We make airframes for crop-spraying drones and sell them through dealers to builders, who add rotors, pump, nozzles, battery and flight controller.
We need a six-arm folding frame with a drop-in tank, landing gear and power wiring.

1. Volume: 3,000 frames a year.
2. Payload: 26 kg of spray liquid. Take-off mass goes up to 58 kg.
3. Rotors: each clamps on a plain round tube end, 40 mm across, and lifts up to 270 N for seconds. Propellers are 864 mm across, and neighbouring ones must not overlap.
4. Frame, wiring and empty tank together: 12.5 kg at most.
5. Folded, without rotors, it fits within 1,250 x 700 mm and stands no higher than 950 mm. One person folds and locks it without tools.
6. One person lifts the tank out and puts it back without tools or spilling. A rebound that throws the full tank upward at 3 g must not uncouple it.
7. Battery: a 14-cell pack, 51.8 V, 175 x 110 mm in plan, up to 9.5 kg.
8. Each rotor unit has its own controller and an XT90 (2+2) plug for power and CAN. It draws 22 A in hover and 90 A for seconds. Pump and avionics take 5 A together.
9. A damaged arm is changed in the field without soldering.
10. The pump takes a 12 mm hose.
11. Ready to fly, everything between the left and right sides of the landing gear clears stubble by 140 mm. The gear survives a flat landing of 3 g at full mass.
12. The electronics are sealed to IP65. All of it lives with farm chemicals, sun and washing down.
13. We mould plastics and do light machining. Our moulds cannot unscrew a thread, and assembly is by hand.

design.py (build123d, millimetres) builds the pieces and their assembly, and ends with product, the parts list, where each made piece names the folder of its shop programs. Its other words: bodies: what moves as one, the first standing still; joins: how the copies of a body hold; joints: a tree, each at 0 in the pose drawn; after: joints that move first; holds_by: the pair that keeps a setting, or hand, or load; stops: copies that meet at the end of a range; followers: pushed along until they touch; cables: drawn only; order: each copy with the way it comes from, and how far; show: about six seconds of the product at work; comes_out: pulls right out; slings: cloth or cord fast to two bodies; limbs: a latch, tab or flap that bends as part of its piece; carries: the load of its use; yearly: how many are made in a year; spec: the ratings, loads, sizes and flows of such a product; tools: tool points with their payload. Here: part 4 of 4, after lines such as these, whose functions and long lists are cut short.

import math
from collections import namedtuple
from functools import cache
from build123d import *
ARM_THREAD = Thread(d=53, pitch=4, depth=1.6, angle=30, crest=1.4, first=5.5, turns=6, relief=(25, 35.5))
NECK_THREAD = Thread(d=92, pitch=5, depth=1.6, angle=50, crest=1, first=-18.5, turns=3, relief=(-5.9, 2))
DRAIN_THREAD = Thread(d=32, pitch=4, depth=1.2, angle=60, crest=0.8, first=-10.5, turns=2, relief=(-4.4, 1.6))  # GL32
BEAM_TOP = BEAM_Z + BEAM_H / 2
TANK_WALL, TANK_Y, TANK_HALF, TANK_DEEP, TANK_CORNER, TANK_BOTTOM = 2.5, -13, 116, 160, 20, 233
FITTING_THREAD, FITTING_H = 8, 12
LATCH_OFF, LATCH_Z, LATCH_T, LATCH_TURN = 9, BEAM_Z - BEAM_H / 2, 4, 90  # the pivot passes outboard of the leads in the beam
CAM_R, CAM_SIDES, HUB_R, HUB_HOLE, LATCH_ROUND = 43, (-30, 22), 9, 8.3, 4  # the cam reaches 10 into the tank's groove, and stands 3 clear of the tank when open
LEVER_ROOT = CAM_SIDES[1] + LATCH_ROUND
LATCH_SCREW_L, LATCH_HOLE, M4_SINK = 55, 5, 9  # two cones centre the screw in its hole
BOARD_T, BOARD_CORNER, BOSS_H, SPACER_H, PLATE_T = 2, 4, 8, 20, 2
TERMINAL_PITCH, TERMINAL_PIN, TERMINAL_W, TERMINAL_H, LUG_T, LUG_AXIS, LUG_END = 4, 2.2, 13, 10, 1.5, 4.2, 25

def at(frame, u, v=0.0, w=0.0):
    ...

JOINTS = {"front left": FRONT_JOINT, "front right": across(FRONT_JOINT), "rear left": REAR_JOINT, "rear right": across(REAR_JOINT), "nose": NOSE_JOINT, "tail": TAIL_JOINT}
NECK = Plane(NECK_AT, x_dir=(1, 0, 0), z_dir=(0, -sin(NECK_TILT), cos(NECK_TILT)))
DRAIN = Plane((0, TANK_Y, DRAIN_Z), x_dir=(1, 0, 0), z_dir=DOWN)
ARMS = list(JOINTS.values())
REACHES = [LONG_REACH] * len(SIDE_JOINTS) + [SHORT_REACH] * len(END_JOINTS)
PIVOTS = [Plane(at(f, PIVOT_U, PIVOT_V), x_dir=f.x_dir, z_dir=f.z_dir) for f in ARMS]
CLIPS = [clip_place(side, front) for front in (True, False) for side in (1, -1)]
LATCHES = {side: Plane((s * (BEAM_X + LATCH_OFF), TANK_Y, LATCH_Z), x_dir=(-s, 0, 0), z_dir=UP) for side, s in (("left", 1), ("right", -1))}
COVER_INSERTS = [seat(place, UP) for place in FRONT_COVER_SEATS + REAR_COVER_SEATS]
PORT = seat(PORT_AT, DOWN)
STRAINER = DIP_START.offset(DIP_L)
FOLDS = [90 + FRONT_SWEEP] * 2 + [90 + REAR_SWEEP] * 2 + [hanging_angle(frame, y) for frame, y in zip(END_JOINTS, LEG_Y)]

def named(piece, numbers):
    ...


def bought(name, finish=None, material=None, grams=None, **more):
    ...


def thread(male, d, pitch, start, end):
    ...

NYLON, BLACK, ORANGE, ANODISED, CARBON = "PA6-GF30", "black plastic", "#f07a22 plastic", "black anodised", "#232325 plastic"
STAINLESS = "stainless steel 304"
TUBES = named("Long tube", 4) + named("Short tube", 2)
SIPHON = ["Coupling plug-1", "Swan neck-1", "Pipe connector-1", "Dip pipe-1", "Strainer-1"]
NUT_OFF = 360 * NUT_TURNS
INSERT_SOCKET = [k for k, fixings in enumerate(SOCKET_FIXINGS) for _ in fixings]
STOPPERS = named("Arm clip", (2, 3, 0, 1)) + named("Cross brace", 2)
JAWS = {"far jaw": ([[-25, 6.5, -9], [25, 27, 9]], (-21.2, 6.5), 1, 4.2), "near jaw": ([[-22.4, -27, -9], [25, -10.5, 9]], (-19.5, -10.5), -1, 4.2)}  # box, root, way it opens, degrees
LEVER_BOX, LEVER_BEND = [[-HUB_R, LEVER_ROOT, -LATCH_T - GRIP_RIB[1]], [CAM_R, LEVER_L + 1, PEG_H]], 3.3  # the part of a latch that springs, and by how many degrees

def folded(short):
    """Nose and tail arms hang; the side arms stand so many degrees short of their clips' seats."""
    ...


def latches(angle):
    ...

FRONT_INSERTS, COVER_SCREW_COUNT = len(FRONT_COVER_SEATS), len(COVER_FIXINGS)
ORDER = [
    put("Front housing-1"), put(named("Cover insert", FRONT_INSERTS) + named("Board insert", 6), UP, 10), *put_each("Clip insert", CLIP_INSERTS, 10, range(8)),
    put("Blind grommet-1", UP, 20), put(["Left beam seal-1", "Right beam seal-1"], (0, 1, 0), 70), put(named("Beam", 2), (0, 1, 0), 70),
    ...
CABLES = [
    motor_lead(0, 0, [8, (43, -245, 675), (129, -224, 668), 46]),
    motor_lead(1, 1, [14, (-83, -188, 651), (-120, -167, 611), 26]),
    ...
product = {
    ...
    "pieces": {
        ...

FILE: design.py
        "Blind grommet": bought("blind rubber grommet for a 12 mm hole, 4 mm panel", "black rubber", "rubber", 1),
        "Plug holder": bought("foam cable bung 38 x 10", "black rubber", "foam", 1),
        "Motor socket": bought("XT90 (2+2) board socket, upright, 90 A, with two signal pins", "yellow plastic", "PA6", 8),
        "Flat socket": bought("XT90 (2+2) board socket, angled, 90 A, with two signal pins", "yellow plastic", "PA6", 9),
        "Motor plug": bought("XT90 (2+2) cable plug, 90 A, with two signal pins", "yellow plastic", "PA6", 7),
        "Arm plug": bought("XT90 (2+2) cable plug, 90 A, black, with two signal pins and sunk contacts", BLACK, "PA6", 7),
        "Signal socket": bought("JST XH board socket, 2 poles", "white plastic", "PA6", 0.3),
        "Signal plug": bought("JST XH cable plug, 2 poles", "white plastic", "PA6", 0.2),
        "Outlet": bought("XT30 board socket, upright, 15 A", "yellow plastic", "PA6", 1.5),
        "Pump fuse": bought("closed board fuse holder with ceramic fuse 5 x 20, 8 A slow, for at least 80 V DC", BLACK, "PA6", 6),
        "Terminal": bought("solder-in screw terminal M6, 300 A", "tin", "brass", 14, threads=[thread(False, 6, 1, (0, 0, TERMINAL_H), (0, 0, 1))]),
        "Angled lug": bought("tubular cable lug 16 mm2, M6, angled 90 degrees", "tin", "copper", 7),
        "Straight lug": bought("tubular cable lug 16 mm2, M6", "tin", "copper", 6),
        "Battery plug": bought("anti-spark battery connector, 2 poles, 300 A, 600 A peak", "yellow plastic", "PA6", 60),
        "Spacer": bought("male-female hexagon standoff M3 x 20 + 6, brass", "brass", "brass", 4, threads=[thread(True, 3, 0.5, (0, 0, 0), (0, 0, -6)), thread(False, 3, 0.5, (0, 0, SPACER_H), (0, 0, SPACER_H - 8))]),
        **{name: bought(size) for size, names in {
            "INSERT M3x4": ("Cover insert", "Board insert"), "INSERT M4x4": ("Tray insert", "Socket insert", "Clip insert"), "DIN137 M6": ("Spring washer",)}.items() for name in names},
        **{name: bought(size, BLACK) for size, names in {"NYLON M3": ("Cover washer",), "NYLON M4": ("Sealing washer", "Socket washer")}.items() for name in names},
        # Screws without a locknut are set in medium threadlocker, which also seals those that pass through a housing's wall
        **{name: bought(size, material=STAINLESS) for size, names in {
            "ISO7040 M6": ("Pivot nut",), "ISO7089 M6": ("Pivot washer",), "ISO7089 M4": ("Beam washer",), "ISO10511 M4": ("Beam nut", "Clamp nut"), "ISO7380 M3x6": ("Plate screw",),
            "ISO7380 M3x8": ("Cover screw", "Guide screw"), "ISO7380 M4x6": ("Tray screw",), "ISO7380 M4x10": ("Socket screw",), "ISO7380 M6x10": ("Terminal screw",),
            "ISO4762 M4x70": ("Beam bolt",), "ISO4762 M6x70": ("Pivot bolt",), "TAPPING 3.5x13": ("Seat screw",), f"ISO10642 M4x{LATCH_SCREW_L}": ("Latch screw",)}.items() for name in names},
        **{name: bought(size, "blackened steel", STAINLESS) for name, size in {
            "Clip screw": "ISO7380 M4x8", "Clamp screw": "ISO4762 M4x16", "Locating screw": "TAPPING 2.9x9.5", "Ear screw": "ISO4762 M3x16", "Ear nut": "ISO10511 M3",
            "Cross screw": "ISO7380 M3x35", "Cross nut": "ISO10511 M3"}.items()},
    },
    "bodies": {
        "frame": ["Front housing-1"],
        **{f"{name} arm": [TUBES[k], f"Root end-{k + 1}", f"Plug holder-{k + 1}", f"Arm plug-{k + 1}", *named("Drag washer", (2 * k, 2 * k + 1))] for k, name in enumerate(JOINTS)},
        **{f"{name} nut": [f"Sleeve nut-{k + 1}", f"Nut ring-{k + 1}"] for k, name in enumerate(JOINTS)},
        **{f"{side} latch": [f"Tank latch-{k + 1}"] for k, side in enumerate(LATCHES)},
        "tank": ["Tank-1", "Tank handle-1", *named("Tank foot", 4), "Coupling plug-1", "Coupling nut-1", *SIPHON[1:], "Cap tether-1"],
        "cap": ["Fill cap-1", "Fill gasket-1", "Vent-1", "Vent nut-1"],
        "drain": ["Drain cap-1", "Drain gasket-1"],
    },
    "joins": [
        # The inserts are knurled and melted in, not pressed cold
        *([f"Clip insert-{n + 1}", "Front housing-1" if n < 8 else "Rear housing-1", "press"] for n in range(16)),
        *([f"Cover insert-{n + 1}", "Front housing-1" if n < FRONT_INSERTS else "Rear housing-1", "press"] for n in range(len(COVER_INSERTS))),
        *([f"Board insert-{n + 1}", "Front housing-1" if n < 6 else "Rear housing-1", "press"] for n in range(10)),
        *([name, "Rear housing-1", "press"] for name in named("Tray insert", 4)),
        *([f"Socket insert-{n + 1}", f"Arm socket-{k + 1}", "press"] for n, k in enumerate(INSERT_SOCKET)),
        *([f"Grommet-{k + 1}", "Front housing-1" if frame.origin.Y < 0 else "Rear housing-1", "snap"] for k, frame in enumerate(ARMS)), ["Blind grommet-1", "Front housing-1", "snap"],
        *(join for k, tube in enumerate(TUBES) for join in ([f"Root end-{k + 1}", tube, "glue"], [f"Plug holder-{k + 1}", tube, "press"], [f"Arm plug-{k + 1}", f"Plug holder-{k + 1}", "press"])),
        # The plugs are held by their sprung contacts, and pull out by hand
        *([plug, socket, "press"] for plug, socket in zip(named("Motor plug", 6) + named("Signal plug", 2), named("Motor socket", 3) + named("Flat socket", 3) + named("Signal socket", 2))),
        *([name, "Distribution board-1", "solder"] for name in named("Outlet", 2) + ["Pump fuse-1"] + named("Motor socket", 3) + named("Terminal", 2) + named("Signal socket", (0, 2))),
        *([name, "Plug board-1", "solder"] for name in ["Battery plug-1", "Signal socket-2", *named("Flat socket", 3), *named("Terminal", (2, 3))]),
        *(join for k in range(4) for join in ([f"Leg socket-{k + 1}", f"Leg-{k + 1}", "clamp"], [f"Skid tee-{k + 1}", f"Leg-{k + 1}", "clamp"], [f"Brace tee-{k + 1}", f"Cross brace-{k // 2 + 1}", "clamp"],
                                              [f"Skid sleeve-{k + 1}", f"Skid-{k // 2 + 1}", "press"], [f"Tank foot-{k + 1}", "Tank-1", "weld"])),
        *([a, b, "press"] for a, b in zip(SIPHON, SIPHON[1:])),  # the push-in fittings grip with their sprung collets
        *([f"{side} beam seal-{n + 1}", housing, "press"] for side in ("Left", "Right") for n, housing in enumerate(("Front housing-1", "Rear housing-1"))),
        ["Plug bezel-1", "Rear cover-1", "press"], ["Coupling boot-1", "Coupling seat-1", "press"], ["Tank handle-1", "Tank-1", "weld"], ["Battery strap-1", "Battery tray-1", "tie"],
    ],
    "joints": [
        *({"name": f"{name} fold", "type": "hinge", "on": "frame", "moves": f"{name} arm", "at": list(PIVOTS[k].origin), "axis": list(frame.z_dir), "range": [0, FOLDS[k]],
           "after": {f"{name} lock": NUT_OFF}, "holds_by": [f"Sleeve nut-{k + 1}", f"Arm socket-{k + 1}"]} for k, (name, frame) in enumerate(JOINTS.items())),
        *({"name": f"{name} lock", "type": "screw", "on": f"{name} arm", "moves": f"{name} nut", "at": list(frame.origin), "axis": list(frame.x_dir), "pitch": ARM_THREAD.pitch,
           "range": [0, NUT_OFF], "comes_out": True} for name, frame in JOINTS.items()),
        *({"name": f"{side} latch turn", "type": "hinge", "on": "frame", "moves": f"{side} latch", "at": list(frame.origin), "axis": list(frame.z_dir), "range": [0, LATCH_TURN],
           "holds_by": [f"Latch washer-{k + 1}", f"Tank latch-{k + 1}"]} for k, (side, frame) in enumerate(LATCHES.items())),
        {"name": "tank lift", "type": "slide", "on": "frame", "moves": "tank", "at": [0, TANK_Y, BEAM_TOP], "axis": [0, 0, 1], "range": [0, 560], "comes_out": True, "after": latches(LATCH_TURN), "holds_by": "hand"},
        *({"name": name, "type": "screw", "on": "tank", "moves": body, "at": list(neck.origin), "axis": list(neck.z_dir), "pitch": pitch, "range": [0, 1440], "comes_out": True}
          for name, body, neck, pitch in (("fill cap", "cap", NECK, NECK_THREAD.pitch), ("drain cap", "drain", DRAIN, DRAIN_THREAD.pitch))),
    ],
    "stops": [
        *({"joint": f"{name} fold", "at": angle, "between": [TUBES[k], other]} for k, name in enumerate(JOINTS) for angle, other in ((0, f"Arm socket-{k + 1}"), (FOLDS[k], STOPPERS[k]))),
        *({"joint": f"{side} latch turn", "at": angle, "between": [f"Tank latch-{k + 1}", f"Beam-{k + 1}"]} for k, side in enumerate(LATCHES) for angle in (0, LATCH_TURN)),
        {"joint": "tank lift", "at": 0, "between": ["Tank-1", "Beam-1"]},
    ],
    "limbs": [{"name": f"{name} {jaw}", "of": name, "box": box, "at": list(at(clip, *root)), "axis": list(clip.z_dir * way), "range": [0, degrees]}
              for name, clip in zip(named("Arm clip", 4), CLIPS) for jaw, (box, root, way, degrees) in JAWS.items()]
             + [{"name": f"{name} lever", "of": name, "box": LEVER_BOX, "at": list(at(frame, 0, LEVER_ROOT, -LATCH_T / 2)), "axis": list(-frame.x_dir), "range": [0, LEVER_BEND]}
                for name, frame in zip(named("Tank latch", 2), LATCHES.values())],
    "followers": [{"joint": f"{clip} {jaw}", "between": [f"{clip} {jaw}", tube], "toward": -1} for clip, tube in zip(STOPPERS[:4], TUBES) for jaw in JAWS]
                 + [{"joint": f"{latch} lever", "between": [f"{latch} lever", beam], "toward": -1} for latch, beam in zip(named("Tank latch", 2), named("Beam", 2))],
    "slings": [["Cap tether-1", "tank", "cap"]],
    "cables": CABLES,
    "order": ORDER,
    "show": [
        {"move": latches(LATCH_TURN), "seconds": 0.4},
        {"move": {"tank lift": 440}, "seconds": 0.6},
        {"move": {"fill cap": 1440}, "seconds": 0.4},
        {"move": {"fill cap": 0}, "seconds": 0.4},
        {"move": {"tank lift": 0}, "seconds": 0.6},
        {"move": latches(0), "seconds": 0.4},
        {"move": {f"{name} lock": NUT_OFF for name in JOINTS}, "seconds": 0.6},
        {"move": folded(5), "seconds": 1},
        {"move": folded(0), "seconds": 0.6},
        {"move": folded(5), "seconds": 0.6},
        {"move": {f"{name} fold": 0 for name in JOINTS}, "seconds": 1},
        {"move": {f"{name} lock": 0 for name in JOINTS}, "seconds": 0.6},
    ],
    "tools": [{"on": "Tank-1", "at": [0, TANK_Y, BEAM_TOP], "payload_kg": 26}],  # the frame's rating; four guides locate the tank, and two latches hold it down
    "carries": [{"on": named("Beam", 2), "newtons": 300}, {"on": ["Battery tray-1"], "newtons": 95}],
    "spec": {"grams": 13300, "volts": 51.8, "ip": 65,
             "flows": [{"of": "water", "bar": 0.1, "in": list(at(STRAINER, 0, 0, -4)), "out": list(at(PORT, 0, 0, FITTING_H - 3)), "bore": 6}],
             "loads": [{"on": TUBES[k], "newtons": 270, "way": [0, 0, 1], "at": list(at(ARMS[k], REACHES[k] - 10))} for k in (0, 2, 4, 5)]  # full thrust, for seconds; the right arms mirror the left
                      + [{"on": f"Tank latch-{k + 1}", "newtons": 409, "way": [0, 0, 1], "at": list(at(frame, CAM_R - 4, 0, -LATCH_T))} for k, frame in enumerate(LATCHES.values())]},  # the full tank, thrown upward at 3 g
}
